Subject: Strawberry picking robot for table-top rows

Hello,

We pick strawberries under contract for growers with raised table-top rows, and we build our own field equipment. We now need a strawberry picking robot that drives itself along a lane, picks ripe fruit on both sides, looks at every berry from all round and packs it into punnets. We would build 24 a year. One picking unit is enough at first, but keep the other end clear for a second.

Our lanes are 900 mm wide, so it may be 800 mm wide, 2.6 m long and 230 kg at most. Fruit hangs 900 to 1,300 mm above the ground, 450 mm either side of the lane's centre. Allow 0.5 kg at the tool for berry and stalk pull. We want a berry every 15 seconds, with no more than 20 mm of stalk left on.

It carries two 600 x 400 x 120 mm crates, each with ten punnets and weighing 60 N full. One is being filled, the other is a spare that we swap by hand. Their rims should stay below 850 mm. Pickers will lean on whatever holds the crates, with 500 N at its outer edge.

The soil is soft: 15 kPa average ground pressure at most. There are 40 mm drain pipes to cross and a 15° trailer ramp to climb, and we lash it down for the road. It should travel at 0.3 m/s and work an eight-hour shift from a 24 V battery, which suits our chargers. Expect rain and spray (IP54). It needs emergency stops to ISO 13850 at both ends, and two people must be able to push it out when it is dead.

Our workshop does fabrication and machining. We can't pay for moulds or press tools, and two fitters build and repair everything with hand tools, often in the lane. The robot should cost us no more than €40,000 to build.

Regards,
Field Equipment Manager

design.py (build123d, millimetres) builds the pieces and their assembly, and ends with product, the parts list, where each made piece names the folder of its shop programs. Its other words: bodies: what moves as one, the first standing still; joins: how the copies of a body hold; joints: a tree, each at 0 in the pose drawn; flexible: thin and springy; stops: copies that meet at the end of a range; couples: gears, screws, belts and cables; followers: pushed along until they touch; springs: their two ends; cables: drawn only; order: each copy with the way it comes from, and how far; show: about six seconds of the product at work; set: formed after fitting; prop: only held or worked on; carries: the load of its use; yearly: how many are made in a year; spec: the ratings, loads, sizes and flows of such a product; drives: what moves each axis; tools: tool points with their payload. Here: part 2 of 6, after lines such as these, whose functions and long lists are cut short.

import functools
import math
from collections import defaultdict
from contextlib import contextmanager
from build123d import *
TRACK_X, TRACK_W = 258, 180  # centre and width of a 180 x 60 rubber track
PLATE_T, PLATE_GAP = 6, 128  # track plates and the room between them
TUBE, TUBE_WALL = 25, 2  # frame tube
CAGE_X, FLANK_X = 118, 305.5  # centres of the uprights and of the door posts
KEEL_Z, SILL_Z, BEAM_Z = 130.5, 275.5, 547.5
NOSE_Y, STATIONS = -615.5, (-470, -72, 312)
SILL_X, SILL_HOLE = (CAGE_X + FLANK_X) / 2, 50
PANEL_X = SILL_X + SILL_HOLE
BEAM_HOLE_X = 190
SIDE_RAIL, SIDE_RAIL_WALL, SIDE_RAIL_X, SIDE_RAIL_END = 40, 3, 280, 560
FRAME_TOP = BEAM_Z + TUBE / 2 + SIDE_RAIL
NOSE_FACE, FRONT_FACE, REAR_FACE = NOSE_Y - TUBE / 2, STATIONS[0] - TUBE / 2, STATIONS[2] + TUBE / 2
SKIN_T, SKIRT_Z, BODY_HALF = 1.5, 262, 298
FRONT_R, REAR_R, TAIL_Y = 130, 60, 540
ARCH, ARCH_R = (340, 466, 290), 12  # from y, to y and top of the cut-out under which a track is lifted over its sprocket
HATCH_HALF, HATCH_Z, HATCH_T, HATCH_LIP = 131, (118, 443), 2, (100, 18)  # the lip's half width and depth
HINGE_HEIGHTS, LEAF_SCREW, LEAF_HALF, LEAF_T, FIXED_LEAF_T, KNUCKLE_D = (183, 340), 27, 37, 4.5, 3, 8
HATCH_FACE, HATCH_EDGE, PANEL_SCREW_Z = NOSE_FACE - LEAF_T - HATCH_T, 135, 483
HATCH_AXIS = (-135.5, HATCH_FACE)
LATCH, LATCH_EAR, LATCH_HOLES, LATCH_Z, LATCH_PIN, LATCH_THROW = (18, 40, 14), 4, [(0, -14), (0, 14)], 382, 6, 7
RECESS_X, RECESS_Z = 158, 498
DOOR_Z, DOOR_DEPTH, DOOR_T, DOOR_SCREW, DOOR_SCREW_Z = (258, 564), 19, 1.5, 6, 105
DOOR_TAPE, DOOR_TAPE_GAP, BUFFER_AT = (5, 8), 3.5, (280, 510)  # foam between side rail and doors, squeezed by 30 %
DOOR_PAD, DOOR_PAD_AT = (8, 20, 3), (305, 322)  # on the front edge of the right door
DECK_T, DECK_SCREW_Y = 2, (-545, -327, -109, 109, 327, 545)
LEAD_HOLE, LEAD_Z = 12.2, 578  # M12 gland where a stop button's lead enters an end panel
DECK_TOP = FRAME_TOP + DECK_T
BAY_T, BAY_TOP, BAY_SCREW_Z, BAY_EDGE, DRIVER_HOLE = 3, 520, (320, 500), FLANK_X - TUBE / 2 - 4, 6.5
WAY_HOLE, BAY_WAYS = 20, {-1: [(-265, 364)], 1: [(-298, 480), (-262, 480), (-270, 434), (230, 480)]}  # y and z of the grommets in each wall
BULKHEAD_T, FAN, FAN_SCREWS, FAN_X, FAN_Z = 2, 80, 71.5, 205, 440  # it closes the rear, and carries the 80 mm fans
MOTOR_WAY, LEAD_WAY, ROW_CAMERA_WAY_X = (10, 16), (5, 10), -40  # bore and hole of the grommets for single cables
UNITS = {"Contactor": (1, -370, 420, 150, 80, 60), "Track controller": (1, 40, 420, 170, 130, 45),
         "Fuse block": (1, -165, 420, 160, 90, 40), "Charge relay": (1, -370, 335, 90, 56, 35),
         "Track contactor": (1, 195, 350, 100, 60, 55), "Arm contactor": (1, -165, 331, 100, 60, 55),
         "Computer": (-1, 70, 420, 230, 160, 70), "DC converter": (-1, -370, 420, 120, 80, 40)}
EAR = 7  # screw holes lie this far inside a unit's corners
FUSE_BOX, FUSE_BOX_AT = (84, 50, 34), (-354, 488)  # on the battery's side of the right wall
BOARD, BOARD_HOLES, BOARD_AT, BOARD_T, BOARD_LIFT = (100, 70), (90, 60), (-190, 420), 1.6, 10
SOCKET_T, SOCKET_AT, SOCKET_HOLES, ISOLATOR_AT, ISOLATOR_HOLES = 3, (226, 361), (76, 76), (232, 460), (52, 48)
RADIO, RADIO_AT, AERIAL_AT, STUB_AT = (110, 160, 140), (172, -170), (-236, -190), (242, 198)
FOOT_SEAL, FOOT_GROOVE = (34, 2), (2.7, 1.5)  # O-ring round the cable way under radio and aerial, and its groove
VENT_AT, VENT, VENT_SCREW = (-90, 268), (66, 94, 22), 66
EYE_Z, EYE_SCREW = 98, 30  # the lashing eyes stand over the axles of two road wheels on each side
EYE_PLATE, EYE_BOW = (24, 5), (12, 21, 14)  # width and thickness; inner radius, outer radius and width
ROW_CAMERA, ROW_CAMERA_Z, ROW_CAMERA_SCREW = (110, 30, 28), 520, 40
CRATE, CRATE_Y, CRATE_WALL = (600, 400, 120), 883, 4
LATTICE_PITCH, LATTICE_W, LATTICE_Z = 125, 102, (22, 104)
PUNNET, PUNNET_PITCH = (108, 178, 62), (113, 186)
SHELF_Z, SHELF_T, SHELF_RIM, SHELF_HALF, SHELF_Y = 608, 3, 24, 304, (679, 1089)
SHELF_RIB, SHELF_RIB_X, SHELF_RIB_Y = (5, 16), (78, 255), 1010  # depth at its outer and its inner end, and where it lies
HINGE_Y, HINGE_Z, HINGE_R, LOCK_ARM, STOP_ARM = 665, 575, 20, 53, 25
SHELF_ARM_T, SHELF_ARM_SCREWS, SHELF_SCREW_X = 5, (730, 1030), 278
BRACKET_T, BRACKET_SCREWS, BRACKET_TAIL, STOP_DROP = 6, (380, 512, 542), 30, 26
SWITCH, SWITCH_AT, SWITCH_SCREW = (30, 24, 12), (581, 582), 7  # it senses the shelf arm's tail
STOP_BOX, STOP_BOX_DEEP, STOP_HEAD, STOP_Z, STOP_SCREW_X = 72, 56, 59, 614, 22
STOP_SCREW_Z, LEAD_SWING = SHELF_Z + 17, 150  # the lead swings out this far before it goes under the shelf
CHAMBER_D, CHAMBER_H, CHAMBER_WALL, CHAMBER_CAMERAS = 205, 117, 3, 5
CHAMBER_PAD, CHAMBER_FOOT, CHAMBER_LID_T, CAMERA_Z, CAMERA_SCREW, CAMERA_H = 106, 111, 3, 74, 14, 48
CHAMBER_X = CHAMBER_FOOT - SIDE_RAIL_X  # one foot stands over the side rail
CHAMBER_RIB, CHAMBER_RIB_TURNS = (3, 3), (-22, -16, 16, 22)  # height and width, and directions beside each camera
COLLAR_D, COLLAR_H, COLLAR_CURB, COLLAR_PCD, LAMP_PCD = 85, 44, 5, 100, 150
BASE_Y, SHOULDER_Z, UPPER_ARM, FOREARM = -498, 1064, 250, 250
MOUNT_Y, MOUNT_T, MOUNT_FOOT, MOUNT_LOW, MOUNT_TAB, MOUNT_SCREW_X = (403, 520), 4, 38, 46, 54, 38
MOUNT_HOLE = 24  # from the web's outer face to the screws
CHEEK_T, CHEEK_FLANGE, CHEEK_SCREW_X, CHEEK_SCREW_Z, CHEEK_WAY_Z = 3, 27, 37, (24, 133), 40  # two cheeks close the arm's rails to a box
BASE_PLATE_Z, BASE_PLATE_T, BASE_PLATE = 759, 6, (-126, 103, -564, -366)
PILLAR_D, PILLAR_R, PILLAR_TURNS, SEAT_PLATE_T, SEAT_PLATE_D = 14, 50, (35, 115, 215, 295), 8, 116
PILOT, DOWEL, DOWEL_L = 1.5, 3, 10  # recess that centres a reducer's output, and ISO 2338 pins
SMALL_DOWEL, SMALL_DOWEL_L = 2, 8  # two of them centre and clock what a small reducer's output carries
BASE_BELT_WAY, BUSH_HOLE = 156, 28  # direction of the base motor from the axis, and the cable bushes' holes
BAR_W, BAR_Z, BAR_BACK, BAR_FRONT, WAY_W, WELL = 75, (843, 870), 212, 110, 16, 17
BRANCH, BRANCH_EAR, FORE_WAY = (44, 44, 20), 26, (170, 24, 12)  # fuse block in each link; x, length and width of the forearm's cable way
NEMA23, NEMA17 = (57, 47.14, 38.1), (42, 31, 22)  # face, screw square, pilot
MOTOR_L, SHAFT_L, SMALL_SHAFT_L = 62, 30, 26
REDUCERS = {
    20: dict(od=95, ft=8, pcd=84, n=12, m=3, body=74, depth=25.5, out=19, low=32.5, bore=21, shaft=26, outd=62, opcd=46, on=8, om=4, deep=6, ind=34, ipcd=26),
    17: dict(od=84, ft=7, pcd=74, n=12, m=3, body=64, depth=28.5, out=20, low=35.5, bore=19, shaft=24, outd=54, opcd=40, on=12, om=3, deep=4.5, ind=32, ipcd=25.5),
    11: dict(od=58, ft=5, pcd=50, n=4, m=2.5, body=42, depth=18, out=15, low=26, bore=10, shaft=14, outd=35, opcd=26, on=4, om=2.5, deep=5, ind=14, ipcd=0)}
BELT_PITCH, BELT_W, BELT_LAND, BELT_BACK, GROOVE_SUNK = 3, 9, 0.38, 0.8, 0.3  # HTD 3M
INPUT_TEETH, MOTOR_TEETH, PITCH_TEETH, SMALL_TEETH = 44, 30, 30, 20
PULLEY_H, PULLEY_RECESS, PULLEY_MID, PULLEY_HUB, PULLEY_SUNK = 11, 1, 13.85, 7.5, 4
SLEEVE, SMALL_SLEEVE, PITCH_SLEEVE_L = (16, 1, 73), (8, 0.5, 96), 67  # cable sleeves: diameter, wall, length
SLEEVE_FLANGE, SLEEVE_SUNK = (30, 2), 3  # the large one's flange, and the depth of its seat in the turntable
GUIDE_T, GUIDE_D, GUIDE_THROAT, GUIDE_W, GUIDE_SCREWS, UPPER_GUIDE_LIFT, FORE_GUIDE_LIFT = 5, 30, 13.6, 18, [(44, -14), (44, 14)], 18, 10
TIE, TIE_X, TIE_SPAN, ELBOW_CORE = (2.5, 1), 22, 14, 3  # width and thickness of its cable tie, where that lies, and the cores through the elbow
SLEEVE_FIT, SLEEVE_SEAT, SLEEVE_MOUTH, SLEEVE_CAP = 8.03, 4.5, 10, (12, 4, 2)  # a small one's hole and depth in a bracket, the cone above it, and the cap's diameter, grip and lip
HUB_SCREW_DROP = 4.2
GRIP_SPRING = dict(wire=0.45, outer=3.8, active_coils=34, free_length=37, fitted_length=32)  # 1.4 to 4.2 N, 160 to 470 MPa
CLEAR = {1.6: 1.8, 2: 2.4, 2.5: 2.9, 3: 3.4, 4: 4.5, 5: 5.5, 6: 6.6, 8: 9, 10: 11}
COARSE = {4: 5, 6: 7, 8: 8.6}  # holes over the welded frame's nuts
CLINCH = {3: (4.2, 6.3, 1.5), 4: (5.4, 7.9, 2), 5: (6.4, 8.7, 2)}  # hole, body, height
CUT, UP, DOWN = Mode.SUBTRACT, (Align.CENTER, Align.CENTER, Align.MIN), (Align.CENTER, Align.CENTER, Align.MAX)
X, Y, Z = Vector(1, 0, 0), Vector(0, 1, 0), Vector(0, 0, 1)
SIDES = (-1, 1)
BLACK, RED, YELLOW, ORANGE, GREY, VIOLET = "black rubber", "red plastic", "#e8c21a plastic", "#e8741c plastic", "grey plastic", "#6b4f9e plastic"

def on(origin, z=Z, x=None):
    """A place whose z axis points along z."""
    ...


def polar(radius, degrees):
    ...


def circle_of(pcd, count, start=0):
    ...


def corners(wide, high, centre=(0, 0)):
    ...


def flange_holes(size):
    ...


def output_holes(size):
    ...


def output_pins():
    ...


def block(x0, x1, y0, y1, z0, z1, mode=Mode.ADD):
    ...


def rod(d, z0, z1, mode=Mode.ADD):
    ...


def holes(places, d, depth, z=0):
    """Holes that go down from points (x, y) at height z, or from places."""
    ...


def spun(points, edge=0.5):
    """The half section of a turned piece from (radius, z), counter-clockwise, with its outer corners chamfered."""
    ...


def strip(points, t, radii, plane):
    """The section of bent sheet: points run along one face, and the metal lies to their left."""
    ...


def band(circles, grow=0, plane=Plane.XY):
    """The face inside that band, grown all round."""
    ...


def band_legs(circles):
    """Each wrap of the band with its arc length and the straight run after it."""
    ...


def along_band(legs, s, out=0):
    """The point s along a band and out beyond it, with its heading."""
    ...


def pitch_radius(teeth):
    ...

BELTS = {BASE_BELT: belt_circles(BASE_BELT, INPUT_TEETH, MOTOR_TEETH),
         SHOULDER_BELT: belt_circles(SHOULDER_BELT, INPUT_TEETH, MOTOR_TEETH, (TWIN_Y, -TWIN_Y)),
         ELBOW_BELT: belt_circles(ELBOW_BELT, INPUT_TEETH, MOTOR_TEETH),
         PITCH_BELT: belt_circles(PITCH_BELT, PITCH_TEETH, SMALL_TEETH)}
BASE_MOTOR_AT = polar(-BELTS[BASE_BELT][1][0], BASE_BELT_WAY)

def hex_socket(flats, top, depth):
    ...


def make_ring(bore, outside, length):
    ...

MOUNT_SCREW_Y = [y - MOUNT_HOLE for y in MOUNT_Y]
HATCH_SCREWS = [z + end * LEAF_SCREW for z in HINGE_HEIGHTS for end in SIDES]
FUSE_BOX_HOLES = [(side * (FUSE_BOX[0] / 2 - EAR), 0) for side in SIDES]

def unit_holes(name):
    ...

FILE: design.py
def bay_panel(side):
    """Wall, floor and front end of an electronics bay; on the right the socket panel is the rest of that end."""
    wall, floor, front = CAGE_X + TUBE / 2, SILL_Z + TUBE / 2, FRONT_FACE - BAY_T
    points = [(side * wall, BAY_TOP), (side * wall, floor), (side * BAY_EDGE, floor)][::side]
    end = [(side * wall, FRONT_FACE + 20), (side * wall, front), (side * (RECESS_X + 2), front)][::side]

    def inside(spots):
        return [on((side * (wall + BAY_T), y, z), X * side) for y, z in spots]

    with BuildPart() as panel:
        extrude(strip(points, BAY_T, BAY_T, Plane.XZ.offset(-FRONT_FACE - BAY_T)), amount=REAR_FACE - FRONT_FACE - BAY_T - 1, dir=Y)
        extrude(strip(end, BAY_T, BAY_T, Plane.XY.offset(BAY_TOP)), amount=BAY_TOP - floor - 3 * BAY_T, dir=-Z)
        if side < 0:
            block(2 - BODY_HALF, -RECESS_X, front, FRONT_FACE, SILL_Z - 7, BEAM_Z + 7)
            holes(inside(corners(*BOARD_HOLES, BOARD_AT)), CLINCH[3][0], BAY_T)
        else:
            holes(inside([(FUSE_BOX_AT[0] + y, FUSE_BOX_AT[1]) for y, _ in FUSE_BOX_HOLES]), CLINCH[4][0], BAY_T)
        holes(inside([(y, z) for y in STATIONS for z in BAY_SCREW_Z]), COARSE[4], BAY_T)
        holes(inside([spot for name in UNITS if UNITS[name][0] == side for spot in unit_holes(name)]), CLINCH[4][0], BAY_T)
        holes([(side * SILL_X, y) for y in STATIONS], COARSE[4], BAY_T, floor + BAY_T)
        holes(inside(BAY_WAYS[side]), WAY_HOLE, BAY_T)
    return panel.part


def make_left_bay_panel():
    return bay_panel(-1)


def make_right_bay_panel():
    return bay_panel(1)


def make_floor_seal(length):
    """It is pushed on to a bay floor's edge, which lies on x = 0, and its lip slopes down against the door."""
    reach, grip = FLANK_X + TUBE / 2 - BAY_EDGE + 0.3, 0.5
    with BuildPart() as seal:
        with BuildSketch(Plane.XZ):
            Polygon((-8, -1.5), (2, -1.5), (2, 1), (reach, -8), (reach, -6), (2, BAY_T + 1.5), (-8, BAY_T + 1.5), (-8, BAY_T - grip), (0, BAY_T - grip), (0, grip), (-8, grip), align=None)
        extrude(amount=length / 2, both=True)
    return seal.part


def make_door_tape():
    with BuildPart() as tape:
        Box(REAR_FACE - FRONT_FACE, DOOR_TAPE[1], DOOR_TAPE[0], align=UP)
    return tape.part


BULKHEAD_SCREWS = [(side * x, z) for side in SIDES for x, z in ((BEAM_HOLE_X, BEAM_Z), (SILL_X - SILL_HOLE, SILL_Z))]
REAR_PANEL_SCREWS = [(side * PANEL_X, z) for side in SIDES for z in (SILL_Z, BEAM_Z)]
MOTOR_X = TRACK_X - PLATE_GAP / 2 - PLATE_T - 66  # the track motors' axes
FANS, MOTOR_WAYS, LEAD_WAYS = [(side * FAN_X, FAN_Z) for side in SIDES], [(side * MOTOR_X, LEAD_Z) for side in SIDES], [(0, LEAD_Z), (ROW_CAMERA_WAY_X, LEAD_Z)]
FAN_NUTS = [spot for fan in FANS for spot in corners(FAN_SCREWS, FAN_SCREWS, fan)]


def make_bulkhead():
    """Closes bays and battery room against the tail, where the tracks throw mud. Flat, with y up."""
    with BuildPart() as plate:
        block(1 - BODY_HALF, BODY_HALF - 1, SILL_Z - TUBE / 2, FRAME_TOP - 0.5, 0, BULKHEAD_T)
        with BuildSketch():
            with Locations(*[(side * SIDE_RAIL_X, FRAME_TOP - SIDE_RAIL / 2) for side in SIDES]):
                Rectangle(SIDE_RAIL + 1, SIDE_RAIL + 1)
        extrude(amount=BULKHEAD_T, mode=CUT)
        for spots, d in ((BULKHEAD_SCREWS + REAR_PANEL_SCREWS, COARSE[4]), (FANS, FAN - 6), (FAN_NUTS, CLINCH[4][0]), (MOTOR_WAYS, MOTOR_WAY[1]), (LEAD_WAYS, LEAD_WAY[1])):
            holes(spots, d, BULKHEAD_T, BULKHEAD_T)
    return plate.part


def make_unit(name, fins=0):
    """A cased unit on its base plate, with a terminal strip along its upper side."""
    length, high, deep = UNITS[name][3:]
    with BuildPart() as unit:
        Box(length, high, 3, align=UP)
        with BuildSketch():
            RectangleRounded(length - 4 * EAR, high - 12, 4)
        extrude(amount=deep)
        block(-length / 2 + 3 * EAR, length / 2 - 3 * EAR, high / 2 - 6, high / 2 + 4, 10, 28)
        if fins:
            with Locations((0, 0, deep)):
                with GridLocations((length - 6 * EAR) / fins, 0, fins, 1):
                    Box(5, high, 16, mode=CUT)
        holes(corners(length - 2 * EAR, high - 2 * EAR), CLEAR[4], 3, 3)
    return unit.part


def make_battery_fuse_box():
    """Two bolt-down fuses on one input stud, under a lid."""
    length, high, deep = FUSE_BOX
    with BuildPart() as box:
        Box(length, high, 3, align=UP)
        Box(length - 4 * EAR, high, deep, align=UP)
        chamfer(box.edges().group_by(Axis.Z)[-1], 2)
        holes(FUSE_BOX_HOLES, CLEAR[4], 3, 3)
    return box.part


def make_filter_fan():
    """Its blades, louvre and filter mat are left off"""
    with BuildPart() as fan:
        with BuildSketch():
            RectangleRounded(FAN, FAN, 4)
        extrude(amount=25)
        with BuildSketch():
            Circle(FAN / 2 - 3)
            Circle(16, mode=CUT)
            with PolarLocations(0, 4):
                Rectangle(FAN, 3, mode=CUT)
        extrude(amount=25, mode=CUT)
        holes(corners(FAN_SCREWS, FAN_SCREWS), CLEAR[4], 25, 25)
    return fan.part


def make_interface_board():
    with BuildPart() as board:
        Box(*BOARD, BOARD_T, align=UP)
        holes(corners(*BOARD_HOLES), 3.2, BOARD_T, BOARD_T)
    return board.part


def rail_notches(face, radius):
    """Room for the side rails in an end panel's upper edge, cut square to its rolled corners; face is the y of its inside."""
    end = math.copysign(1, face)
    x, y = BODY_HALF - radius, face - end * radius
    far = polar(200, end * math.degrees(math.acos((SIDE_RAIL_X - SIDE_RAIL / 2 - 6 - x) / radius)))
    with BuildSketch(Plane.XY.offset(FRAME_TOP)) as notches:
        Polygon(*[(x, y), (x + far[0], y + far[1]), (400, y + far[1]), (400, 0), (x, 0)][::-int(end)], align=None)
        mirror(about=Plane.YZ)
    extrude(notches.sketch, amount=SIDE_RAIL + 2, dir=-Z, mode=CUT)


def make_front_panel():
    back, out = FRONT_FACE - 4, BODY_HALF + SKIN_T
    with BuildPart() as panel:
        extrude(strip([(-out, back), (-out, NOSE_FACE - SKIN_T), (out, NOSE_FACE - SKIN_T), (out, back)], SKIN_T, FRONT_R, Plane.XY.offset(SKIRT_Z)), amount=FRAME_TOP - 2 - SKIRT_Z, dir=Z)
        rail_notches(NOSE_FACE, FRONT_R)
        with BuildSketch(Plane.XZ.offset(-back)):  # opening for the hatch and the socket's recess
            Polygon((-HATCH_HALF - 5, 0), (400, 0), (400, RECESS_Z), (RECESS_X, RECESS_Z), (RECESS_X, HATCH_Z[1] + 4), (-HATCH_HALF - 5, HATCH_Z[1] + 4), align=None)
            fillet(vertices(), 5)
        extrude(amount=200, mode=CUT)
        holes([on((side * CAGE_X, NOSE_FACE - SKIN_T, PANEL_SCREW_Z), -Y) for side in SIDES], COARSE[4], SKIN_T)
        holes([on((0, NOSE_FACE - SKIN_T, LEAD_Z), -Y)], LEAD_HOLE, SKIN_T)
    return panel.part


def make_rear_panel():
    out, lip, front = BODY_HALF + SKIN_T, PANEL_X - 12, REAR_FACE + BULKHEAD_T
    points = [(lip, front), (out, front), (out, TAIL_Y), (-out, TAIL_Y), (-out, front), (-lip, front)]
    with BuildPart() as panel:
        extrude(strip(points, SKIN_T, [2, REAR_R, REAR_R, 2], Plane.XY.offset(SKIRT_Z)), amount=FRAME_TOP - 2 - SKIRT_Z, dir=Z)
        rail_notches(TAIL_Y - SKIN_T, REAR_R)
        block(-out, out, front, front + 10, FRAME_TOP - SIDE_RAIL - 2, FRAME_TOP, CUT)
        with BuildSketch(Plane.YZ):
            with Locations(((ARCH[0] + ARCH[1]) / 2, SKIRT_Z)):
                RectangleRounded(ARCH[1] - ARCH[0], 2 * (ARCH[2] - SKIRT_Z), ARCH_R)
        extrude(amount=out, both=True, mode=CUT)
        holes([on((x, front + SKIN_T, z), Y) for x, z in REAR_PANEL_SCREWS], COARSE[4], SKIN_T)
        holes([on((0, TAIL_Y, z), Y) for z in (LEAD_Z, ROW_CAMERA_Z)], LEAD_HOLE, SKIN_T)
        holes([on((side * ROW_CAMERA_SCREW, TAIL_Y, ROW_CAMERA_Z), Y) for side in SIDES], CLEAR[4], SKIN_T)
    return panel.part


def make_row_camera():
    """It looks along the lane from under the far shelf, steers by the table legs and stops for obstacles. Its back lies on z = 0."""
    with BuildPart() as camera:
        with BuildSketch():
            RectangleRounded(*ROW_CAMERA[:2], 8)
        extrude(amount=ROW_CAMERA[2])
        holes([(x, 0) for x in (-38, 0, 38)], 14, 1.5, ROW_CAMERA[2])  # lenses
        holes([on((side * ROW_CAMERA_SCREW, 0, 0), -Z) for side in SIDES], 4, 9)
        rod(LEAD_HOLE - 0.4, -10, 0)  # sealed plug
    return camera.part


def make_hatch():
    (low, top), (lip, deep) = HATCH_Z, HATCH_LIP
    with BuildPart() as hatch:
        extrude(strip([(-HATCH_HALF, HATCH_FACE), (HATCH_EDGE, HATCH_FACE), (HATCH_EDGE, NOSE_FACE + 22)], HATCH_T, HATCH_T, Plane.XY.offset(low)), amount=top - low, dir=Z)
        fillet(hatch.edges().filter_by(Axis.Y).group_by(Axis.X)[0], 4)
        block(-lip - 3, lip + 3, HATCH_FACE, HATCH_FACE + HATCH_T, top - 3 * HATCH_T, top, CUT)  # reliefs beside the lip
        extrude(strip([(HATCH_FACE + deep, top), (HATCH_FACE, top), (HATCH_FACE, top - 20)], HATCH_T, HATCH_T, Plane.YZ), amount=lip, both=True)
        holes([on((-CAGE_X, HATCH_FACE, z), -Y) for z in HATCH_SCREWS], CLEAR[4], HATCH_T)
        holes([on((HATCH_EDGE, NOSE_Y, LATCH_Z + z), X) for _, z in LATCH_HOLES], CLINCH[3][0], HATCH_T)
        holes([on((HATCH_EDGE, NOSE_Y, LATCH_Z), X)], LATCH_PIN + 1, HATCH_T)
    return hatch.part


# The hatch's hinges are drawn about their pin, with x along the shut hatch and y into the body
LEAF_HOLES = [on((-CAGE_X - HATCH_AXIS[0], HATCH_T, end * LEAF_SCREW), -Y) for end in SIDES]
POST_SIDE, POST_FRONT, EYE_HALF = -CAGE_X - TUBE / 2 - HATCH_AXIS[0], HATCH_T + LEAF_T, 14


def make_fixed_leaf():
    with BuildPart() as leaf:
        block(POST_SIDE - FIXED_LEAF_T, POST_SIDE, POST_FRONT + 0.5, POST_FRONT + TUBE - 2, -LEAF_HALF, LEAF_HALF)
        block(0, POST_SIDE, HATCH_T + 0.3, POST_FRONT + 3, -EYE_HALF, EYE_HALF)
        rod(KNUCKLE_D, -EYE_HALF, EYE_HALF)
        rod(KNUCKLE_D / 2, -LEAF_HALF, LEAF_HALF)
        holes([on((POST_SIDE, NOSE_Y - HATCH_FACE, end * LEAF_SCREW), X) for end in SIDES], COARSE[4], FIXED_LEAF_T)
    return leaf.part


def make_hatch_leaf():
    with BuildPart() as leaf:
        block(0, POST_SIDE + TUBE - 2, HATCH_T, POST_FRONT, -LEAF_HALF, LEAF_HALF)
        rod(KNUCKLE_D, -LEAF_HALF, LEAF_HALF)
        block(-KNUCKLE_D, POST_SIDE + 0.5, -KNUCKLE_D, POST_FRONT, -EYE_HALF - 0.2, EYE_HALF + 0.2, CUT)
        rod(KNUCKLE_D / 2 + 0.1, -LEAF_HALF, LEAF_HALF, CUT)
        holes(LEAF_HOLES, 4, LEAF_T)
    return leaf.part


def make_latch_case():
    """Its back lies on z = 0. The spring inside it is left off"""
    with BuildPart() as case:
        Box(*LATCH[:2], LATCH_EAR, align=UP)
        Box(LATCH[0], LATCH[0], LATCH[2], align=UP)
        chamfer(case.edges().group_by(Axis.Z)[-1], 1)
        rod(LATCH_PIN + 0.1, 0, LATCH[2], CUT)
        rod(LATCH_PIN + 3.2, 2, 4 + LATCH_THROW, CUT)
        holes(LATCH_HOLES, CLEAR[3], LATCH_EAR, LATCH_EAR)
    return case.part


def make_latch_pin():
    r, tip, knob = LATCH_PIN / 2, CAGE_X + TUBE / 2 - HATCH_EDGE - LATCH_THROW + 2, LATCH[2] + 0.3
    with BuildPart() as pin:
        revolve(spun([(0, tip), (r, tip), (r, 2), (r + 1.5, 2), (r + 1.5, 4), (r, 4), (r, knob + 3), (7, knob + 3), (7, knob + 7), (0, knob + 7)]))
    return pin.part


DOOR_L = STATIONS[1] - FRONT_FACE + 4
REAR_DOOR_L = REAR_FACE - STATIONS[1] + 4


def door_screws(length):
    return [(x, side * DOOR_SCREW_Z) for x in (DOOR_SCREW, length - 4 - TUBE / 2 - DOOR_SCREW) for side in SIDES]


def side_door(length):
    """A shallow pan: x runs from the middle post, and z = 0 is its inner face."""
    half, inset, edge = (DOOR_Z[1] - DOOR_Z[0]) / 2, 2 + DOOR_T + 1.5, SIDE_RAIL_X + SIDE_RAIL / 2 + DOOR_TAPE_GAP - FLANK_X - TUBE / 2
    with BuildPart() as door:
        extrude(strip([(half, edge), (half, DOOR_T), (-half, DOOR_T), (-half, edge)], DOOR_T, 2, Plane.YZ.offset(1)), amount=length - inset - 1, dir=X)
        extrude(strip([(length, -DOOR_DEPTH + DOOR_T), (length, DOOR_T), (length - 20, DOOR_T)], DOOR_T, 2, Plane.XZ), amount=half - inset, both=True)
        holes(door_screws(length), COARSE[4], DOOR_T, DOOR_T)
    return door.part


def make_front_door():
    return side_door(DOOR_L)


def make_rear_door():
    return side_door(REAR_DOOR_L)


def make_door_buffer():
    with BuildPart() as buffer:
        revolve(spun([(0, 0), (13, 0), (12, 6), (0, 6)], 0))
    return buffer.part


def make_door_pad():
    with BuildPart() as pad:
        Box(*DOOR_PAD, align=UP)
        chamfer(pad.edges().group_by(Axis.Z)[-1], 0.8)
    return pad.part


def make_lashing_eye():
    """A strap's 4.1 kN, sideways on the bow, give 115 MPa in its legs."""
    (wide, thick), (inner, outer, bow) = EYE_PLATE, EYE_BOW
    with BuildPart() as eye:
        with BuildSketch(Plane.XZ):
            with Locations((0, thick)):
                Circle(outer)
                Circle(inner, mode=CUT)
                Rectangle(2 * outer, outer, align=(Align.CENTER, Align.MIN), mode=Mode.INTERSECT)
        extrude(amount=bow / 2, both=True)
        fillet(eye.edges().filter_by(GeomType.CIRCLE), 2)
        with BuildSketch():
            SlotCenterToCenter(2 * EYE_SCREW, wide)
        extrude(amount=thick)
        holes([(side * EYE_SCREW, 0) for side in SIDES], COARSE[8], thick, thick)
    return eye.part


def make_reset_button():
    """Its barrel passes through the side rail. The cap is drawn fixed"""
    with BuildPart() as button:
        revolve(spun([(0, -SIDE_RAIL - 10), (6, -SIDE_RAIL - 10), (6, 0), (12, 0), (12, 6), (9, 6), (9, 4), (8.5, 4), (8.5, 5.5), (0, 5.5)]))
    return button.part


def make_release_button():
    """It frees the arm's brakes for as long as it is held; its cap lies sunk in a guard ring, and is drawn fixed"""
    with BuildPart() as button:
        revolve(spun([(0, -SIDE_RAIL - 10), (6, -SIDE_RAIL - 10), (6, 0), (9, 0), (9, 6), (7, 6), (7, 3), (6.5, 3), (6.5, 4), (0, 4)]))
    return button.part


def make_transport_switch():
    """Its key is out, and its barrel is drawn fixed"""
    with BuildPart() as switch:
        revolve(spun([(0, -SIDE_RAIL - 10), (6, -SIDE_RAIL - 10), (6, 0), (9, 0), (9, 3), (5, 3), (5, 4), (0, 4)]))
        block(-0.8, 0.8, -3, 3, -8, 4, CUT)
    return switch.part


SOCKET_PANEL_SCREWS = [(BEAM_HOLE_X, BEAM_Z), (PANEL_X, BEAM_Z), (PANEL_X, SILL_Z)]


def make_socket_panel():
    face = FRONT_FACE - SOCKET_T

    def front(spots):
        return [on((x, face, z), -Y) for x, z in spots]

    with BuildPart() as panel:
        extrude(strip([(BODY_HALF - 2, FRONT_FACE), (RECESS_X + 6, FRONT_FACE), (RECESS_X + 6, FRONT_FACE - 100)], SOCKET_T, SOCKET_T, Plane.XY.offset(SKIRT_Z)), amount=BEAM_Z + 10 - SKIRT_Z, dir=Z)
        holes(front(SOCKET_PANEL_SCREWS), COARSE[4], SOCKET_T)
        holes(front(corners(*SOCKET_HOLES, SOCKET_AT) + corners(*ISOLATOR_HOLES, ISOLATOR_AT)), CLINCH[4][0], SOCKET_T)
        holes(front([SOCKET_AT, ISOLATOR_AT]), 44, SOCKET_T)
    return panel.part


def make_charging_socket():
    """Panel socket. Its spring lid is drawn shut, in one with it"""
    with BuildPart() as socket:
        with BuildSketch():
            RectangleRounded(110, 112, 14)
        extrude(amount=5)
        with BuildSketch(Plane.XY.offset(5)):
            RectangleRounded(108, 108, 22)
        with BuildSketch(Plane.XY.offset(48)):
            RectangleRounded(102, 100, 24)
        loft()
        fillet(socket.edges().group_by(Axis.Z)[-1], 12)
        block(-22, 22, -74, -46, 18, 40)  # the lid's tab
        block(-17, 17, -90, -74, 22, 34)  # its catch
        rod(42, -30, 0)
        holes(corners(*SOCKET_HOLES), 9, 45, 50)
        holes(corners(*SOCKET_HOLES), CLEAR[4], 5, 5)
    return socket.part


def make_isolator():
    with BuildPart() as switch:
        with BuildSketch():
            RectangleRounded(66, 62, 6)
        extrude(amount=5)
        rod(50, 5, 26)
        rod(42, -36, 0)
        holes(corners(*ISOLATOR_HOLES), CLEAR[4], 5, 5)
    return switch.part


def make_isolator_knob():
    with BuildPart() as knob:
        rod(36, 26, 33)
        with BuildSketch(Plane.XY.offset(33)):
            SlotOverall(36, 12, rotation=90)
        extrude(amount=14)
    return knob.part


DECK_CABLE_AT, CHAMBER_CABLE_AT, DECK_HOLE = (0, BASE_Y + 58), (0, 0), 30
# The arm's trunk: diameter, place in the row, and colour of its plus core, return core, bus cable (CAN pair and brake release core) and camera lead
TRUNK = [(3.8, -2.05, RED), (3.8, 2.05, BLACK), (2.4, -5.3, VIOLET), (1.8, 5.1, GREY)]
TRUNK_WAYS = [(1.5 * x, 0, d) for d, x, _ in TRUNK] + [(0, 6.5, 4)]  # its holes in the deck's grommet, and the base motor's
CHAMBER_WAYS = [(*polar(6, 180 - turn), 3) for turn in (0, 60, 120, -120, -60)]
LAMP_LEAD, LAMP_HOLE = (90, 18), 12  # radius and direction in the chamber
CHAMBER_FEET = circle_of(2 * CHAMBER_FOOT, CHAMBER_CAMERAS, 180 / CHAMBER_CAMERAS)
RADIO_HOLES = corners(RADIO[0] - 2 * EAR, RADIO[1] + 2 * EAR)
AERIAL_HOLES, VENT_HOLES = [(0, -29), (0, 29)], [(0, -VENT_SCREW), (0, VENT_SCREW)]


def make_deck():
    with BuildPart() as deck:
        with BuildSketch():
            RectangleRounded(2 * BODY_HALF, 2 * SIDE_RAIL_END, 4)
            with Locations((0, NOSE_FACE - SKIN_T + 150)):
                RectangleRounded(2 * BODY_HALF - 2, 300, FRONT_R)
            with Locations(VENT_AT):
                with GridLocations(0, 12, 1, 8):
                    SlotOverall(60, 5, mode=CUT)
        extrude(amount=DECK_T)
        holes([(side * SIDE_RAIL_X, y) for side in SIDES for y in DECK_SCREW_Y], COARSE[4], DECK_T, DECK_T)
        holes([(side * SIDE_RAIL_X, end * y) for side in SIDES for end in SIDES for y in MOUNT_SCREW_Y], COARSE[6], DECK_T, DECK_T)
        holes([(side * CAGE_X, -y) for side in SIDES for y in MOUNT_SCREW_Y], COARSE[6], DECK_T, DECK_T)
        holes([STUB_AT], LEAD_HOLE, DECK_T, DECK_T)
        for centre, spots in (((CHAMBER_X, 0), CHAMBER_FEET), (RADIO_AT, RADIO_HOLES), (AERIAL_AT, AERIAL_HOLES), (VENT_AT, VENT_HOLES)):
            with Locations(centre):
                holes(spots, CLEAR[4], DECK_T, DECK_T)
        holes([DECK_CABLE_AT, RADIO_AT, AERIAL_AT, CHAMBER_CABLE_AT], DECK_HOLE, DECK_T, DECK_T)  # cable ways
        with Locations((CHAMBER_X, 0)):
            holes([polar(*LAMP_LEAD)], LAMP_HOLE, DECK_T, DECK_T)
    return deck.part


def make_grommet(hole, sheet, *ways):
    """Solid rubber, with a close way (x, y, diameter) for each cable."""
    r = hole / 2
    with BuildPart() as grommet:
        revolve(spun([(0, -2), (r - 0.3, -2), (r + 0.6, 0), (r, 0), (r, sheet), (r + 2.5, sheet), (r + 2.5, sheet + 2), (0, sheet + 2)], 0))
        for x, y, d in ways:
            holes([(x, y)], d, sheet + 4, sheet + 2)
    return grommet.part


def make_foot_seal():
    bore, cord = FOOT_SEAL
    with BuildPart() as ring:
        Torus((bore + cord) / 2, cord / 2)
    return ring.part


def seal_groove():
    (bore, cord), (wide, deep) = FOOT_SEAL, FOOT_GROOVE
    with BuildSketch() as groove:
        Circle((bore + cord + wide) / 2)
        Circle((bore + cord - wide) / 2, mode=CUT)
    extrude(groove.sketch, amount=deep, mode=CUT)


def make_vent_hood():
    """The air leaves over a kerb and under the rim of a lid, which keep rain and spray out."""
    wide, long, high = VENT
    with BuildPart() as hood:
        with BuildSketch(Plane.XY.offset(8)):
            RectangleRounded(wide + 24, long + 24, 10)
        extrude(amount=high - 8)
        with BuildSketch(Plane.XY.offset(8)):
            RectangleRounded(wide + 20, long + 20, 8)
        extrude(amount=high - 10, mode=CUT)
        with BuildSketch():
            RectangleRounded(wide + 6, long + 6, 5)
        extrude(amount=high - 2)
        with BuildSketch():
            SlotCenterToCenter(2 * VENT_SCREW, 16, rotation=90)
        extrude(amount=3)
        block(-wide / 2, wide / 2, -long / 2, long / 2, 0, high - 2, CUT)
        block(-wide / 2 - 4, wide / 2 + 4, 6 - long / 2, long / 2 - 6, high - 9, high - 2, CUT)
        block(6 - wide / 2, wide / 2 - 6, -long / 2 - 4, long / 2 + 4, high - 9, high - 2, CUT)
        holes(VENT_HOLES, CLEAR[4], 3, 3)
    return hood.part


def make_stub_aerial():
    with BuildPart() as aerial:
        revolve(spun([(0, -10), (6, -10), (6, 0), (14, 0), (13, 8), (7, 34), (4, 38), (0, 38)], 0))
    return aerial.part


def make_cable_bush():
    r = BUSH_HOLE / 2
    with BuildPart() as bush:
        revolve(spun([(r - 3, -BASE_PLATE_T), (r + 0.2, -BASE_PLATE_T), (r + 0.2, 0), (r + 3, 0), (r + 3, 1.5), (r - 3, 1.5)]))
    return bush.part


def make_radio():
    with BuildPart() as radio:
        Box(*RADIO, align=UP)
        fillet(radio.edges().filter_by(Axis.Z) + radio.edges().group_by(Axis.Z)[-1], 9)
        Box(RADIO[0], RADIO[1] + 4 * EAR, 3, align=UP)
        holes(RADIO_HOLES, CLEAR[4], 3, 3)
        seal_groove()
    return radio.part


def make_aerial():
    with BuildPart() as aerial:
        rod(42, 0, 162)
        fillet(aerial.edges().sort_by(Axis.Z)[-1], 16)
        with BuildSketch():
            SlotOverall(74, 44, rotation=90)
        extrude(amount=3)
        holes(AERIAL_HOLES, CLEAR[4], 3, 3)
        seal_groove()
    return aerial.part


# ================================================================ shelves: drawn for the far end, where y is positive
SHELF_SCREWS = [(side * SHELF_SCREW_X, y) for side in SIDES for y in SHELF_ARM_SCREWS]
ARM_FACE = SIDE_RAIL_X + SIDE_RAIL / 2 - 0.5


def make_shelf_bracket():
    """Flat, with x along the robot and y up; its tail lies on the side rail, above the door."""
    rail, tail = FRAME_TOP - SIDE_RAIL / 2, FRAME_TOP - 1 - BRACKET_TAIL / 2
    with BuildPart() as bracket:
        with BuildSketch():
            add(band([(BRACKET_SCREWS[0], tail, BRACKET_TAIL / 2), (8 - FRONT_FACE, tail - BRACKET_TAIL / 2 - 20, -20), (HINGE_Y - STOP_ARM, HINGE_Z - STOP_DROP, 11),
                      (HINGE_Y, HINGE_Z, HINGE_R), (BRACKET_SCREWS[-1], tail, BRACKET_TAIL / 2)]))
        extrude(amount=BRACKET_T / 2, both=True)
        holes([(y, rail) for y in BRACKET_SCREWS], COARSE[8], BRACKET_T, BRACKET_T / 2)
        holes([(HINGE_Y, HINGE_Z), (HINGE_Y - STOP_ARM, HINGE_Z - STOP_DROP)], 6, BRACKET_T, BRACKET_T / 2)
        holes([(HINGE_Y - LOCK_ARM, HINGE_Z)], 8.2, BRACKET_T, BRACKET_T / 2)
        holes([(SWITCH_AT[0] + end * SWITCH_SCREW, SWITCH_AT[1]) for end in SIDES], CLEAR[4], BRACKET_T, BRACKET_T / 2)
    return bracket.part


def make_shelf_switch():
    with BuildPart() as switch:
        Box(*SWITCH, align=UP)
        chamfer(switch.edges().group_by(Axis.Z)[-1], 1)
        holes([on((end * SWITCH_SCREW, 0, 0), -Z) for end in SIDES], 4, 8)
    return switch.part


def shelf_arm(side):
    root, tip, low = SHELF_Y[0] + 15, SHELF_Y[1] - 25, HINGE_Z - HINGE_R
    with BuildPart() as arm:
        points = [(side * ARM_FACE, SHELF_Z - 12), (side * ARM_FACE, SHELF_Z), (side * (SHELF_SCREW_X - 12), SHELF_Z)][::side]
        extrude(strip(points, SHELF_ARM_T, SHELF_ARM_T, Plane.XZ.offset(-root)), amount=tip - root, dir=Y)
        with BuildSketch(Plane.YZ.offset(side * ARM_FACE)):
            Polygon((HINGE_Y - LOCK_ARM - 14, low), (root + 40, low), (tip, SHELF_Z - 26), (tip, SHELF_Z - 11), (root, SHELF_Z - 11), (root, HINGE_Z + HINGE_R), (HINGE_Y - LOCK_ARM - 14, HINGE_Z + HINGE_R), align=None)
            fillet(vertices().group_by(Axis.X)[0], 8)
        extrude(amount=-side * SHELF_ARM_T)
        holes([on((side * ARM_FACE, y, HINGE_Z), X * side) for y in (HINGE_Y, HINGE_Y - LOCK_ARM)], 8.2, SHELF_ARM_T)
        holes([(side * SHELF_SCREW_X, y) for y in SHELF_ARM_SCREWS], 4, SHELF_ARM_T, SHELF_Z)
    return arm.part


def make_left_shelf_arm():
    return shelf_arm(-1)


def make_right_shelf_arm():
    return shelf_arm(1)


def make_shelf():
    """Seat for a 600 x 400 crate."""
    top, inset, (near, far) = SHELF_Z + SHELF_RIM, 2 * SHELF_T + 2, SHELF_Y
    with BuildPart() as shelf:
        extrude(strip([(-SHELF_HALF, top), (-SHELF_HALF, SHELF_Z), (SHELF_HALF, SHELF_Z), (SHELF_HALF, top)], SHELF_T, SHELF_T, Plane.XZ.offset(-near - inset)), amount=far - near - 2 * inset, dir=Y)
        extrude(strip([(near, top), (near, SHELF_Z), (far, SHELF_Z), (far, top)], SHELF_T, SHELF_T, Plane.YZ), amount=SHELF_HALF - inset, both=True)
        holes(SHELF_SCREWS, CLEAR[4], SHELF_T, SHELF_Z + SHELF_T)
        holes([on((side * STOP_SCREW_X, far, STOP_SCREW_Z), Y) for side in SIDES], CLEAR[4], SHELF_T)
    return shelf.part


def make_shelf_rib():
    """Flat, with x across the robot; its upper edge, on y = 0, is welded under the shelf."""
    (outer, inner), (near, far) = SHELF_RIB, SHELF_RIB_X
    with BuildPart() as rib:
        with BuildSketch():
            Polygon((near, -inner), (far, -outer), (far, 0), (near, 0), align=None)
            fillet(vertices().filter_by_position(Axis.Y, -inner, -outer), 2)
        extrude(amount=SHELF_T / 2, both=True)
        holes([(near + 22, 1 - inner / 2)], 5, SHELF_T, SHELF_T / 2)  # for a cable tie
    return rib.part

def make_shoulder_screw():
    """ISO 7379, 8 x 10; its shoulder seats on z = 0."""
    with BuildPart() as screw:
        revolve(spun([(0, -11), (3, -11), (3, -2.6), (2.3, -2.6), (2.3, 0), (3.99, 0), (3.99, 10), (6.5, 10), (6.5, 15.5), (0, 15.5)], 0))
        hex_socket(4, 15.5, 3.3)
    return screw.part


def make_lock_pin():
    """The sprung ball behind its grip, which keeps it in, is left off"""
    with BuildPart() as pin:
        revolve(spun([(0, -19), (3.98, -19), (3.98, 0), (7, 0), (7, 6), (12, 9), (12, 17), (0, 17)], 1))
    return pin.part


def make_stop_box():
    """Its back lies on z = 0."""
    with BuildPart() as box:
        with BuildSketch():
            RectangleRounded(STOP_BOX, STOP_BOX - 2, 6)
        extrude(amount=STOP_BOX_DEEP)
        chamfer(box.edges().group_by(Axis.Z)[-1], 1.5)
        holes(corners(STOP_BOX - 16, STOP_BOX - 17), 8, 4, STOP_BOX_DEEP)
        with Locations(*corners(STOP_BOX - 16, STOP_BOX - 17)):  # lid screws
            rod(6.5, STOP_BOX_DEEP - 4, STOP_BOX_DEEP - 1)
            block(-4, 4, -0.5, 0.5, STOP_BOX_DEEP - 2, STOP_BOX_DEEP, CUT)
        holes([on((side * STOP_SCREW_X, STOP_SCREW_Z - STOP_Z, 0), -Z) for side in SIDES], 4, 9)
        with Locations(on((STOP_BOX / 2, -20, 22), X)):
            rod(14, 0, 12)  # gland
    return box.part


def make_stop_button():
    with BuildPart() as button:
        rod(30, STOP_BOX_DEEP, STOP_BOX_DEEP + 16)
        rod(STOP_HEAD, STOP_BOX_DEEP + 16, STOP_BOX_DEEP + 31)
        fillet(button.edges().sort_by(Axis.Z)[-1], 10)
    return button.part


def make_crate():
    length, wide, high = CRATE
    low, top = LATTICE_Z
    half, middle = LATTICE_W / 2, (low + top) / 2
    with BuildSketch() as lattice:  # one panel: a cross, a fan above it and a ring
        Rectangle(LATTICE_W, top - low)
        with Locations((0, -2)):
            for turn in (42, -42):
                Rectangle(160, 6, rotation=turn, mode=CUT)
        for x, y, turn in ((0, 25, 90), (-20, 28, -58), (20, 28, 58)):
            with Locations((x, y)):
                Rectangle(56, 6, rotation=turn, mode=CUT)
        add(Face(Wire.make_circle(33), [Wire.make_circle(27)]), mode=CUT)
    openings = [f for f in lattice.faces() if f.area > 25]
    with BuildPart() as crate:
        with BuildSketch():
            RectangleRounded(length, wide, 16)
        extrude(amount=high)
        fillet(crate.edges().group_by(Axis.Z)[0], 4)
        with BuildSketch(Plane.XY.offset(CRATE_WALL + 3)):
            RectangleRounded(length - 6 * CRATE_WALL, wide - 4 * CRATE_WALL, 8)
        extrude(amount=high, mode=CUT)
        for side in SIDES:
            block(-length / 2 + 56, length / 2 - 56, side * wide / 2, side * (wide / 2 - CRATE_WALL), low - 4, top + 2, CUT)  # sunk field
            block(-length / 2 + 56, length / 2 - 56, side * wide / 2, side * (wide / 2 - 2), top + 6, high - 4, CUT)
            holes([on((end * (length / 2 - 35), side * wide / 2, high - 31), Y * side) for end in SIDES], 9, 3)
            for k in (-1, 0, 1):  # ribs between the panels
                block(k * LATTICE_PITCH - 2, k * LATTICE_PITCH + 2, side * wide / 2, side * (wide / 2 - CRATE_WALL), low - 4, high - 4)
        with BuildSketch(Plane.XZ):
            with Locations((0, middle)):
                with GridLocations(LATTICE_PITCH, 0, 4, 1):
                    add(openings)
        extrude(amount=wide, both=True, mode=CUT)
        with BuildSketch(Plane.YZ):  # hand holes
            with Locations((0, top - 20)):
                SlotOverall(110, 28)
        extrude(amount=length, both=True, mode=CUT)
        holes([(x, y - CRATE_Y) for x, y in SHELF_SCREWS], 16, 4, 4)  # hollows between the floor's ribs
    return crate.part


def make_punnet():
    with BuildPart() as punnet:
        for wall, mode in ((0, Mode.ADD), (0.8, CUT)):
            with BuildSketch(Plane.XY.offset(wall)):
                RectangleRounded(PUNNET[0] - 18 - 2 * wall, PUNNET[1] - 18 - 2 * wall, 12 - wall)
            with BuildSketch(Plane.XY.offset(PUNNET[2])):
                RectangleRounded(PUNNET[0] - 2 * wall, PUNNET[1] - 2 * wall, 14 - wall)
            loft(mode=mode)
    return punnet.part


# ================================================================ inspection chamber
LID_SCREWS = circle_of(CHAMBER_D - 5, CHAMBER_CAMERAS, 180 / CHAMBER_CAMERAS)
CAMERA_PLACES = [Rot(0, 0, 360 * k / CHAMBER_CAMERAS) * on((CHAMBER_PAD, 0, CAMERA_Z), X) for k in range(CHAMBER_CAMERAS)]
COLLAR_SCREWS, LAMP_SCREWS = circle_of(COLLAR_PCD, 3, 60), circle_of(LAMP_PCD, 3)


def make_chamber_drum():
    with BuildPart() as drum:
        with BuildSketch():
            Circle(CHAMBER_D / 2)
            with PolarLocations(CHAMBER_PAD - 5, CHAMBER_CAMERAS):
                Rectangle(10, 42)
            for turn in CHAMBER_RIB_TURNS:
                with PolarLocations(CHAMBER_D / 2, CHAMBER_CAMERAS, turn):
                    Rectangle(2 * CHAMBER_RIB[0], CHAMBER_RIB[1])
            Circle(CHAMBER_D / 2 - CHAMBER_WALL, mode=CUT)
            with Locations(*LID_SCREWS):
                Circle(4.5)
        extrude(amount=CHAMBER_H)
        with BuildSketch():  # feet
            with PolarLocations(CHAMBER_FOOT - 2, CHAMBER_CAMERAS, 180 / CHAMBER_CAMERAS):
                RectangleRounded(18, 18, 4)
        extrude(amount=4)
        holes(CHAMBER_FEET, CLEAR[4], 4, 4)
        holes(LID_SCREWS, 2.3, 10, CHAMBER_H)
        with BuildSketch():  # drains
            with PolarLocations(CHAMBER_D / 2, CHAMBER_CAMERAS):
                Rectangle(16, 8)
        extrude(amount=3, mode=CUT)
        for place in CAMERA_PLACES:  # pointed windows print without support
            with BuildSketch(Plane(place)):
                RegularPolygon(10.5, 4)
            extrude(amount=-12, mode=CUT)
        holes([place * Pos(side * CAMERA_SCREW, 0) for place in CAMERA_PLACES for side in SIDES], 2.3, 10)
    return drum.part


def make_chamber_camera():
    with BuildPart() as camera:
        Box(36, CAMERA_H + 4, 3, align=UP)
        Box(20, CAMERA_H, 18, align=UP)
        rod(14, -6, 0)
        holes([(side * CAMERA_SCREW, 0) for side in SIDES], 3.2, 3, 3)
    return camera.part


def mouth(grow):
    """The keyhole that berry and hook go down."""
    with BuildSketch() as outline:
        Circle(COLLAR_D / 2 - 3 + grow)
        with Locations((COLLAR_D / 2, 0)):
            RectangleRounded(50 + 2 * grow, 28 + 2 * grow, 4 + grow)
    return outline.sketch


def make_chamber_lid():
    with BuildPart() as lid:
        rod(CHAMBER_D + 5, 0, CHAMBER_LID_T)
        extrude(mouth(0), amount=CHAMBER_LID_T, mode=CUT)
        holes(LID_SCREWS, 3.4, CHAMBER_LID_T, CHAMBER_LID_T)
        holes(COLLAR_SCREWS + LAMP_SCREWS, 3, CHAMBER_LID_T, CHAMBER_LID_T)
    return lid.part


def make_chamber_collar():
    """The keyhole's wall falls to a curb, so that the head's nose comes down to the lid"""
    with BuildPart() as collar:
        extrude(mouth(3), amount=COLLAR_H)
        with BuildSketch(Plane.XZ):
            Polygon((COLLAR_D / 2, COLLAR_H), (COLLAR_D / 2 + 22, COLLAR_CURB), (COLLAR_D, COLLAR_CURB), (COLLAR_D, COLLAR_H), align=None)
        extrude(amount=COLLAR_D, both=True, mode=CUT)
        with Locations(*COLLAR_SCREWS):
            rod(16, 0, 3)
        extrude(mouth(0), amount=COLLAR_H, mode=CUT)
        holes(COLLAR_SCREWS, CLEAR[3], 3, 3)
    return collar.part


def make_ring_lamp():
    with BuildPart() as lamp:
        rod(LAMP_PCD + 14, -5, 0)
        rod(LAMP_PCD - 12, -5, 0, CUT)
        holes(LAMP_SCREWS, CLEAR[3], 5)
    return lamp.part


def make_chamber_base():
    with BuildPart() as base:
        rod(CHAMBER_D - 16, 0, 3)
        holes([(0, 0)], 20, 3, 3)  # finger hole
        with BuildSketch():  # passes the lamp's lead
            with PolarLocations(CHAMBER_D / 2, 1, LAMP_LEAD[1]):
                SlotCenterToCenter(CHAMBER_D - 2 * LAMP_LEAD[0], LAMP_HOLE + 6)
        extrude(amount=3, mode=CUT)
    return base.part


# ================================================================ drive units
def make_reducer_housing(size):
    """The flange's seat is z = 0, and the output looks up."""
    s = REDUCERS[size]
    body, top = s["body"] / 2, s["out"] - 1 - PILOT
    with BuildPart() as housing:
        revolve(spun([(s["shaft"] / 2 + 0.45, -s["depth"]), (body, -s["depth"]), (body, 0), (s["od"] / 2, 0), (s["od"] / 2, s["ft"]), (body, s["ft"]), (body, top),
                      (s["outd"] / 2 + 0.45, top), (s["outd"] / 2 + 0.45, 2), (s["shaft"] / 2 + 0.45, 2)]))
        holes(flange_holes(size), s["m"] + 0.5, s["ft"], s["ft"])
    return housing.part


def make_reducer_output(size):
    s = REDUCERS[size]
    with BuildPart() as output:
        revolve(spun([(s["shaft"] / 2 + 0.45, 2.3), (s["outd"] / 2, 2.3), (s["outd"] / 2, s["out"]), (s["shaft"] / 2 + 0.45, s["out"])]))
        holes(output_holes(size), s["om"], s["deep"], s["out"])
        if size == 11:
            holes(output_pins(), SMALL_DOWEL - 0.02, SMALL_DOWEL_L / 2 + 0.5, s["out"])
    return output.part


def make_reducer_input(size):
    s = REDUCERS[size]
    with BuildPart() as shaft:
        rod(s["shaft"], -s["low"], s["out"] - 0.5)
        if s["ipcd"]:
            rod(s["ind"], -s["low"], -s["depth"] - 0.4)
            holes([on((*p, -s["low"]), -Z) for p in circle_of(s["ipcd"], 6)], 3, 4.5)
        else:
            block(s["shaft"] / 2 - 0.5, s["shaft"], -5, 5, -s["low"], -s["depth"] - 1, CUT)  # flat for a set screw
        rod(s["bore"], -s["low"], s["out"], CUT)
    return shaft.part


def make_servo_motor():
    """NEMA 23 face on z = 0; the shaft points to -z."""
    face, screws, pilot = NEMA23
    with BuildPart() as motor:
        with BuildSketch():
            RectangleRounded(face, face, 4)
        extrude(amount=5)
        with BuildSketch(Plane.XY.offset(5)):
            Rectangle(face, face)
            with Locations(*corners(face - 3, face - 3)):
                RectangleRounded(17, 17, 4.5, mode=CUT)
        extrude(amount=29)
        rod(pilot, -1.6, 0)
        block(-8, 8, 20.5, 27, -8, 0)  # keyed socket for supply and bus
        holes(corners(screws, screws), CLEAR[4], 5, 5)
        rod(8.2, -1.6, 30, CUT)
    return motor.part


def make_servo_cap():
    """Brake, encoder and drive, under one cap."""
    with BuildPart() as cap:
        rod(52, 34, 40)
        rod(44, 40, MOTOR_L)
        fillet(cap.edges().sort_by(Axis.Z)[-1], 3)
    return cap.part


def motor_shaft(d, length, inside):
    with BuildPart() as shaft:
        revolve(spun([(0, -length), (d / 2, -length), (d / 2, inside), (0, inside)], 0.4))
        block(d / 2 - 0.5, d, -d, d, -length, -3, CUT)
    return shaft.part


def make_servo_shaft():
    return motor_shaft(8, SHAFT_L, 29.8)


def make_small_servo_motor():
    """NEMA 17 face on z = 0; the shaft points to -z."""
    face, screws, pilot = NEMA17
    with BuildPart() as motor:
        with BuildSketch():
            Rectangle(face, face)
            chamfer(vertices(), 4)
        extrude(amount=44)
        rod(pilot, -2, 0)
        block(-face / 2 - 7, -face / 2, -8, 4, 2, 11)  # keyed socket for supply and bus
        holes([on((*p, 0), -Z) for p in corners(screws, screws)], 3, 8)
        rod(5.2, -2, 30, CUT)
    return motor.part


def make_small_servo_cap():
    with BuildPart() as cap:
        with BuildSketch(Plane.XY.offset(44)):
            RectangleRounded(33, 33, 9)
        extrude(amount=MOTOR_L - 44)
        fillet(cap.edges().group_by(Axis.Z)[-1], 2)
    return cap.part


def make_small_servo_shaft():
    return motor_shaft(5, SMALL_SHAFT_L, 29.8)


def pulley_r(teeth):
    return pitch_radius(teeth) - BELT_LAND - 0.02


def grooves(teeth, z0, z1):
    with BuildSketch(Plane.XY.offset(z0)) as gaps:
        with PolarLocations(pulley_r(teeth) - GROOVE_SUNK + 0.5, teeth):
            SlotCenterToCenter(1, 2)
    extrude(gaps.sketch, amount=z1 - z0, mode=CUT)


def make_motor_pulley(teeth, bore, hub, screw):
    """Flanged pulley; its hub's end lies on z = 0, and its set screw looks along x."""
    with BuildPart() as pulley:
        rod(2 * pulley_r(teeth), PULLEY_HUB + 1.2, 19)
        grooves(teeth, PULLEY_HUB + 1.2, 19)
        rod(hub, 0, PULLEY_HUB)
        for z in (PULLEY_HUB, 19):
            rod(2 * pulley_r(teeth) + 4, z, z + 1.2)
        rod(bore, 0, 21, CUT)
        holes([on((hub / 2, 0, PULLEY_HUB / 2), X)], screw, hub / 2)
    return pulley.part


def input_pulley(size):
    """Centred on a reducer's input end, which it meets on z = 0."""
    s, r, bore = REDUCERS[size], pulley_r(INPUT_TEETH), SLEEVE[0] / 2 + 0.7
    with BuildPart() as pulley:
        revolve(spun([(bore, PULLEY_RECESS - PULLEY_H), (r, PULLEY_RECESS - PULLEY_H), (r, PULLEY_RECESS), (s["ind"] / 2 + 0.02, PULLEY_RECESS), (s["ind"] / 2 + 0.02, 0), (bore, 0)], 0.3))
        grooves(INPUT_TEETH, PULLEY_RECESS - PULLEY_H, PULLEY_RECESS)
        holes(circle_of(s["ipcd"], 6), CLEAR[3], PULLEY_H)
        holes(circle_of(s["ipcd"], 6), 6, PULLEY_SUNK, PULLEY_RECESS - PULLEY_H + PULLEY_SUNK)  # no head stands out under the cables
    return pulley.part


def make_input_pulley():
    return input_pulley(17)


def make_shoulder_pulley():
    return input_pulley(20)


def make_pitch_pulley():
    """Drawn on its reducer, whose seat is z = 0."""
    s, r = REDUCERS[11], pulley_r(PITCH_TEETH)
    top = -s["depth"] - 0.5
    with BuildPart() as pulley:
        revolve(spun([(s["bore"] / 2, top - 18), (r, top - 18), (r, -s["low"]), (11.5, -s["low"]), (11.5, top), (s["shaft"] / 2 + 0.01, top), (s["shaft"] / 2 + 0.01, -s["low"]), (s["bore"] / 2, -s["low"])], 0.3))
        grooves(PITCH_TEETH, top - 18, -s["low"])
        holes([on((11.5, 0, -s["depth"] - HUB_SCREW_DROP), X)], 3, 8)
    return pulley.part


def make_belt(teeth):
    legs = band_legs(BELTS[teeth])
    tooth = ((-0.8, 0), (-0.4, 1.05), (0.4, 1.05), (0.8, 0))
    with BuildPart() as belt:
        with BuildSketch():
            add(band(BELTS[teeth], BELT_BACK))
            Polygon(*[along_band(legs, k * BELT_PITCH + u, -BELT_LAND - deep)[:2] for k in range(teeth) for u, deep in tooth], align=None, mode=CUT)
        extrude(amount=BELT_W / 2, both=True)
    return belt.part


def make_gripper_spring():
    return make_ring(GRIP_SPRING["outer"] - 2 * GRIP_SPRING["wire"], GRIP_SPRING["outer"], GRIP_SPRING["fitted_length"])


def make_cable_sleeve():
    """Its flange is bonded on a machined floor at z = 0, and keeps it square in the spinning bore."""
    (d, wall, length), (flange, thick) = SLEEVE, SLEEVE_FLANGE
    bore = d / 2 - wall
    with BuildPart() as sleeve:
        revolve(spun([(bore, -length), (d / 2, -length), (d / 2, 0), (flange / 2, 0), (flange / 2, thick), (bore + 2, thick), (bore + 0.6, thick - 1), (bore, thick - 2.5)], 0.3))
    return sleeve.part


def make_cable_guide():
    """A bell mouth, narrower than the sleeve under it. The cores are tied down on it, so that their bend turns with the link and they twist in the sleeve."""
    reach, half = GUIDE_SCREWS[1]
    with BuildPart() as guide:
        with BuildSketch():
            Circle(GUIDE_D / 2)
            with Locations(((reach - TIE_X - 6) / 2, 0)):
                RectangleRounded(reach + TIE_X + 6, GUIDE_W, 2)
            with Locations((reach, 0)):
                SlotCenterToCenter(2 * half, 9, rotation=90)
            with Locations(*corners(2 * TIE_X, GUIDE_W)):
                Rectangle(TIE[0] + 0.5, GUIDE_W - TIE_SPAN, mode=CUT)
            Circle(GUIDE_THROAT / 2, mode=CUT)
        extrude(amount=GUIDE_T)
        fillet(guide.faces().sort_by(Axis.Z)[-1].inner_wires()[0].edges(), GUIDE_T - 1)
        chamfer(guide.faces().sort_by(Axis.Z)[0].inner_wires()[0].edges(), 0.5)
        holes(GUIDE_SCREWS, CLEAR[3], GUIDE_T, GUIDE_T)
    return guide.part


def make_cable_tie(core):
    """Drawn tight round a guide and the cores on it."""
    (wide, thick), high = TIE, GUIDE_T + core
    with BuildPart() as tie:
        with BuildSketch(Plane.YZ):
            with Locations((0, high / 2)):
                RectangleRounded(TIE_SPAN + 2 * thick, high + 2 * thick, thick)
                Rectangle(TIE_SPAN, high, mode=CUT)
        extrude(amount=wide / 2, both=True)
        block(-2.2, 2.2, TIE_SPAN / 2, TIE_SPAN / 2 + 4, GUIDE_T + 0.2, high + thick)
    return tie.part


def make_small_cable_sleeve():
    return make_ring(SMALL_SLEEVE[0] - 2 * SMALL_SLEEVE[1], SMALL_SLEEVE[0], SMALL_SLEEVE[2])


def make_pitch_sleeve():
    return make_ring(SMALL_SLEEVE[0] - 2 * SMALL_SLEEVE[1], SMALL_SLEEVE[0], PITCH_SLEEVE_L)


def make_sleeve_cap():
    """A bell mouth over a small sleeve's free end, which lies on z = 0."""
    (d, grip, lip), seat, bore = SLEEVE_CAP, SMALL_SLEEVE[0] / 2 - 0.04, SMALL_SLEEVE[0] / 2 - SMALL_SLEEVE[1]
    with BuildPart() as cap:
        revolve(spun([(bore + 1.5, -lip), (d / 2, -lip), (d / 2, grip), (seat, grip), (seat, 0), (bore, 0), (bore, -0.3), (bore + 0.4, -1.2)], 0.3))
    return cap.part


BRANCH_HOLES = [(side * BRANCH_EAR, 0) for side in SIDES]


def make_branch_block():
    """Three mini blade fuses under a lid, with a screw terminal for each core."""
    with BuildPart() as unit:
        Box(2 * BRANCH_EAR + 8, BRANCH[1], 3, align=UP)
        Box(*BRANCH, align=UP)
        chamfer(unit.edges().group_by(Axis.Z)[-1], 1.5)
        holes(BRANCH_HOLES, CLEAR[3], 3, 3)
    return unit.part


# ================================================================ pedestal, drawn about the base axis
SEAT_Z = BAR_Z[0] + PILOT - REDUCERS[17]["out"]
PILLARS, PILLAR_H = [polar(PILLAR_R, turn) for turn in PILLAR_TURNS], SEAT_Z - SEAT_PLATE_T - BASE_PLATE_Z - BASE_PLATE_T
BASE_LEAD_AT = (BASE_MOTOR_AT[0], BASE_MOTOR_AT[1] - 52)
BASE_SCREWS = [(side * MOUNT_SCREW_X, -y - BASE_Y) for side in SIDES for y in MOUNT_SCREW_Y]
COWL_SCREW_Z = BASE_PLATE_Z + BASE_PLATE_T / 2
RAIL_SCREWS = [(side * x, MOUNT_HOLE) for x in (SIDE_RAIL_X, CAGE_X) for side in SIDES]
CHEEK_HALF = (MOUNT_Y[1] - MOUNT_Y[0] - MOUNT_T) / 2


def make_cross_rail():
    """Its web's outer face is y = 0, and its foot stands on z = 0."""
    top = BASE_PLATE_Z - DECK_TOP
    with BuildPart() as rail:
        extrude(strip([(0, 20), (0, 0), (MOUNT_FOOT, 0)], MOUNT_T, MOUNT_T, Plane.YZ), amount=BODY_HALF, both=True)
        extrude(strip([(MOUNT_FOOT - 3, top), (0, top), (0, top - 20)], MOUNT_T, MOUNT_T, Plane.YZ), amount=MOUNT_TAB, both=True)
        with BuildSketch(Plane.XZ):
            Polygon((-BODY_HALF, 10), (BODY_HALF, 10), (BODY_HALF, MOUNT_LOW), (MOUNT_TAB, MOUNT_LOW), (MOUNT_TAB, top - 10), (-MOUNT_TAB, top - 10), (-MOUNT_TAB, MOUNT_LOW), (-BODY_HALF, MOUNT_LOW), align=None)
            fillet(vertices().filter_by_position(Axis.Y, MOUNT_LOW - 1, MOUNT_LOW + 1), 20)
            with Locations((0, 70)):
                RectangleRounded(52, 70, 8, mode=CUT)
            with Locations((0, 27)):
                with GridLocations(100, 0, 6, 1):
                    Circle(3.5, mode=CUT)
        extrude(amount=-MOUNT_T)
        with BuildSketch(Plane.XY.offset(top)):  # the arm's cables pass here
            with Locations((0, MOUNT_FOOT)):
                RectangleRounded(26, 2 * (MOUNT_FOOT - 4 * MOUNT_T), 4)
        extrude(amount=-MOUNT_T, mode=CUT)
        holes(RAIL_SCREWS, COARSE[6], MOUNT_T, MOUNT_T)
        holes([(side * MOUNT_SCREW_X, MOUNT_HOLE) for side in SIDES], COARSE[6], top, top)  # their driver passes through the foot
        holes([on((side * CHEEK_SCREW_X, 0, z), -Y) for side in SIDES for z in CHEEK_SCREW_Z], CLEAR[5], MOUNT_T)
    return rail.part


def make_pedestal_cheek():
    """A channel that stands between the webs of the arm's two rails, on their right."""
    low, top, tip = 10, BASE_PLATE_Z - DECK_TOP - 10, MOUNT_TAB - CHEEK_FLANGE
    with BuildPart() as cheek:
        extrude(strip([(tip, -CHEEK_HALF), (MOUNT_TAB, -CHEEK_HALF), (MOUNT_TAB, CHEEK_HALF), (tip, CHEEK_HALF)], CHEEK_T, CHEEK_T, Plane.XY.offset(low)), amount=top - low, dir=Z)
        holes([on((CHEEK_SCREW_X, end * CHEEK_HALF, z), Y * end) for end in SIDES for z in CHEEK_SCREW_Z], CLINCH[5][0], CHEEK_T)
        holes([on((MOUNT_TAB, 0, CHEEK_WAY_Z), X)], WAY_HOLE, CHEEK_T)
    return cheek.part
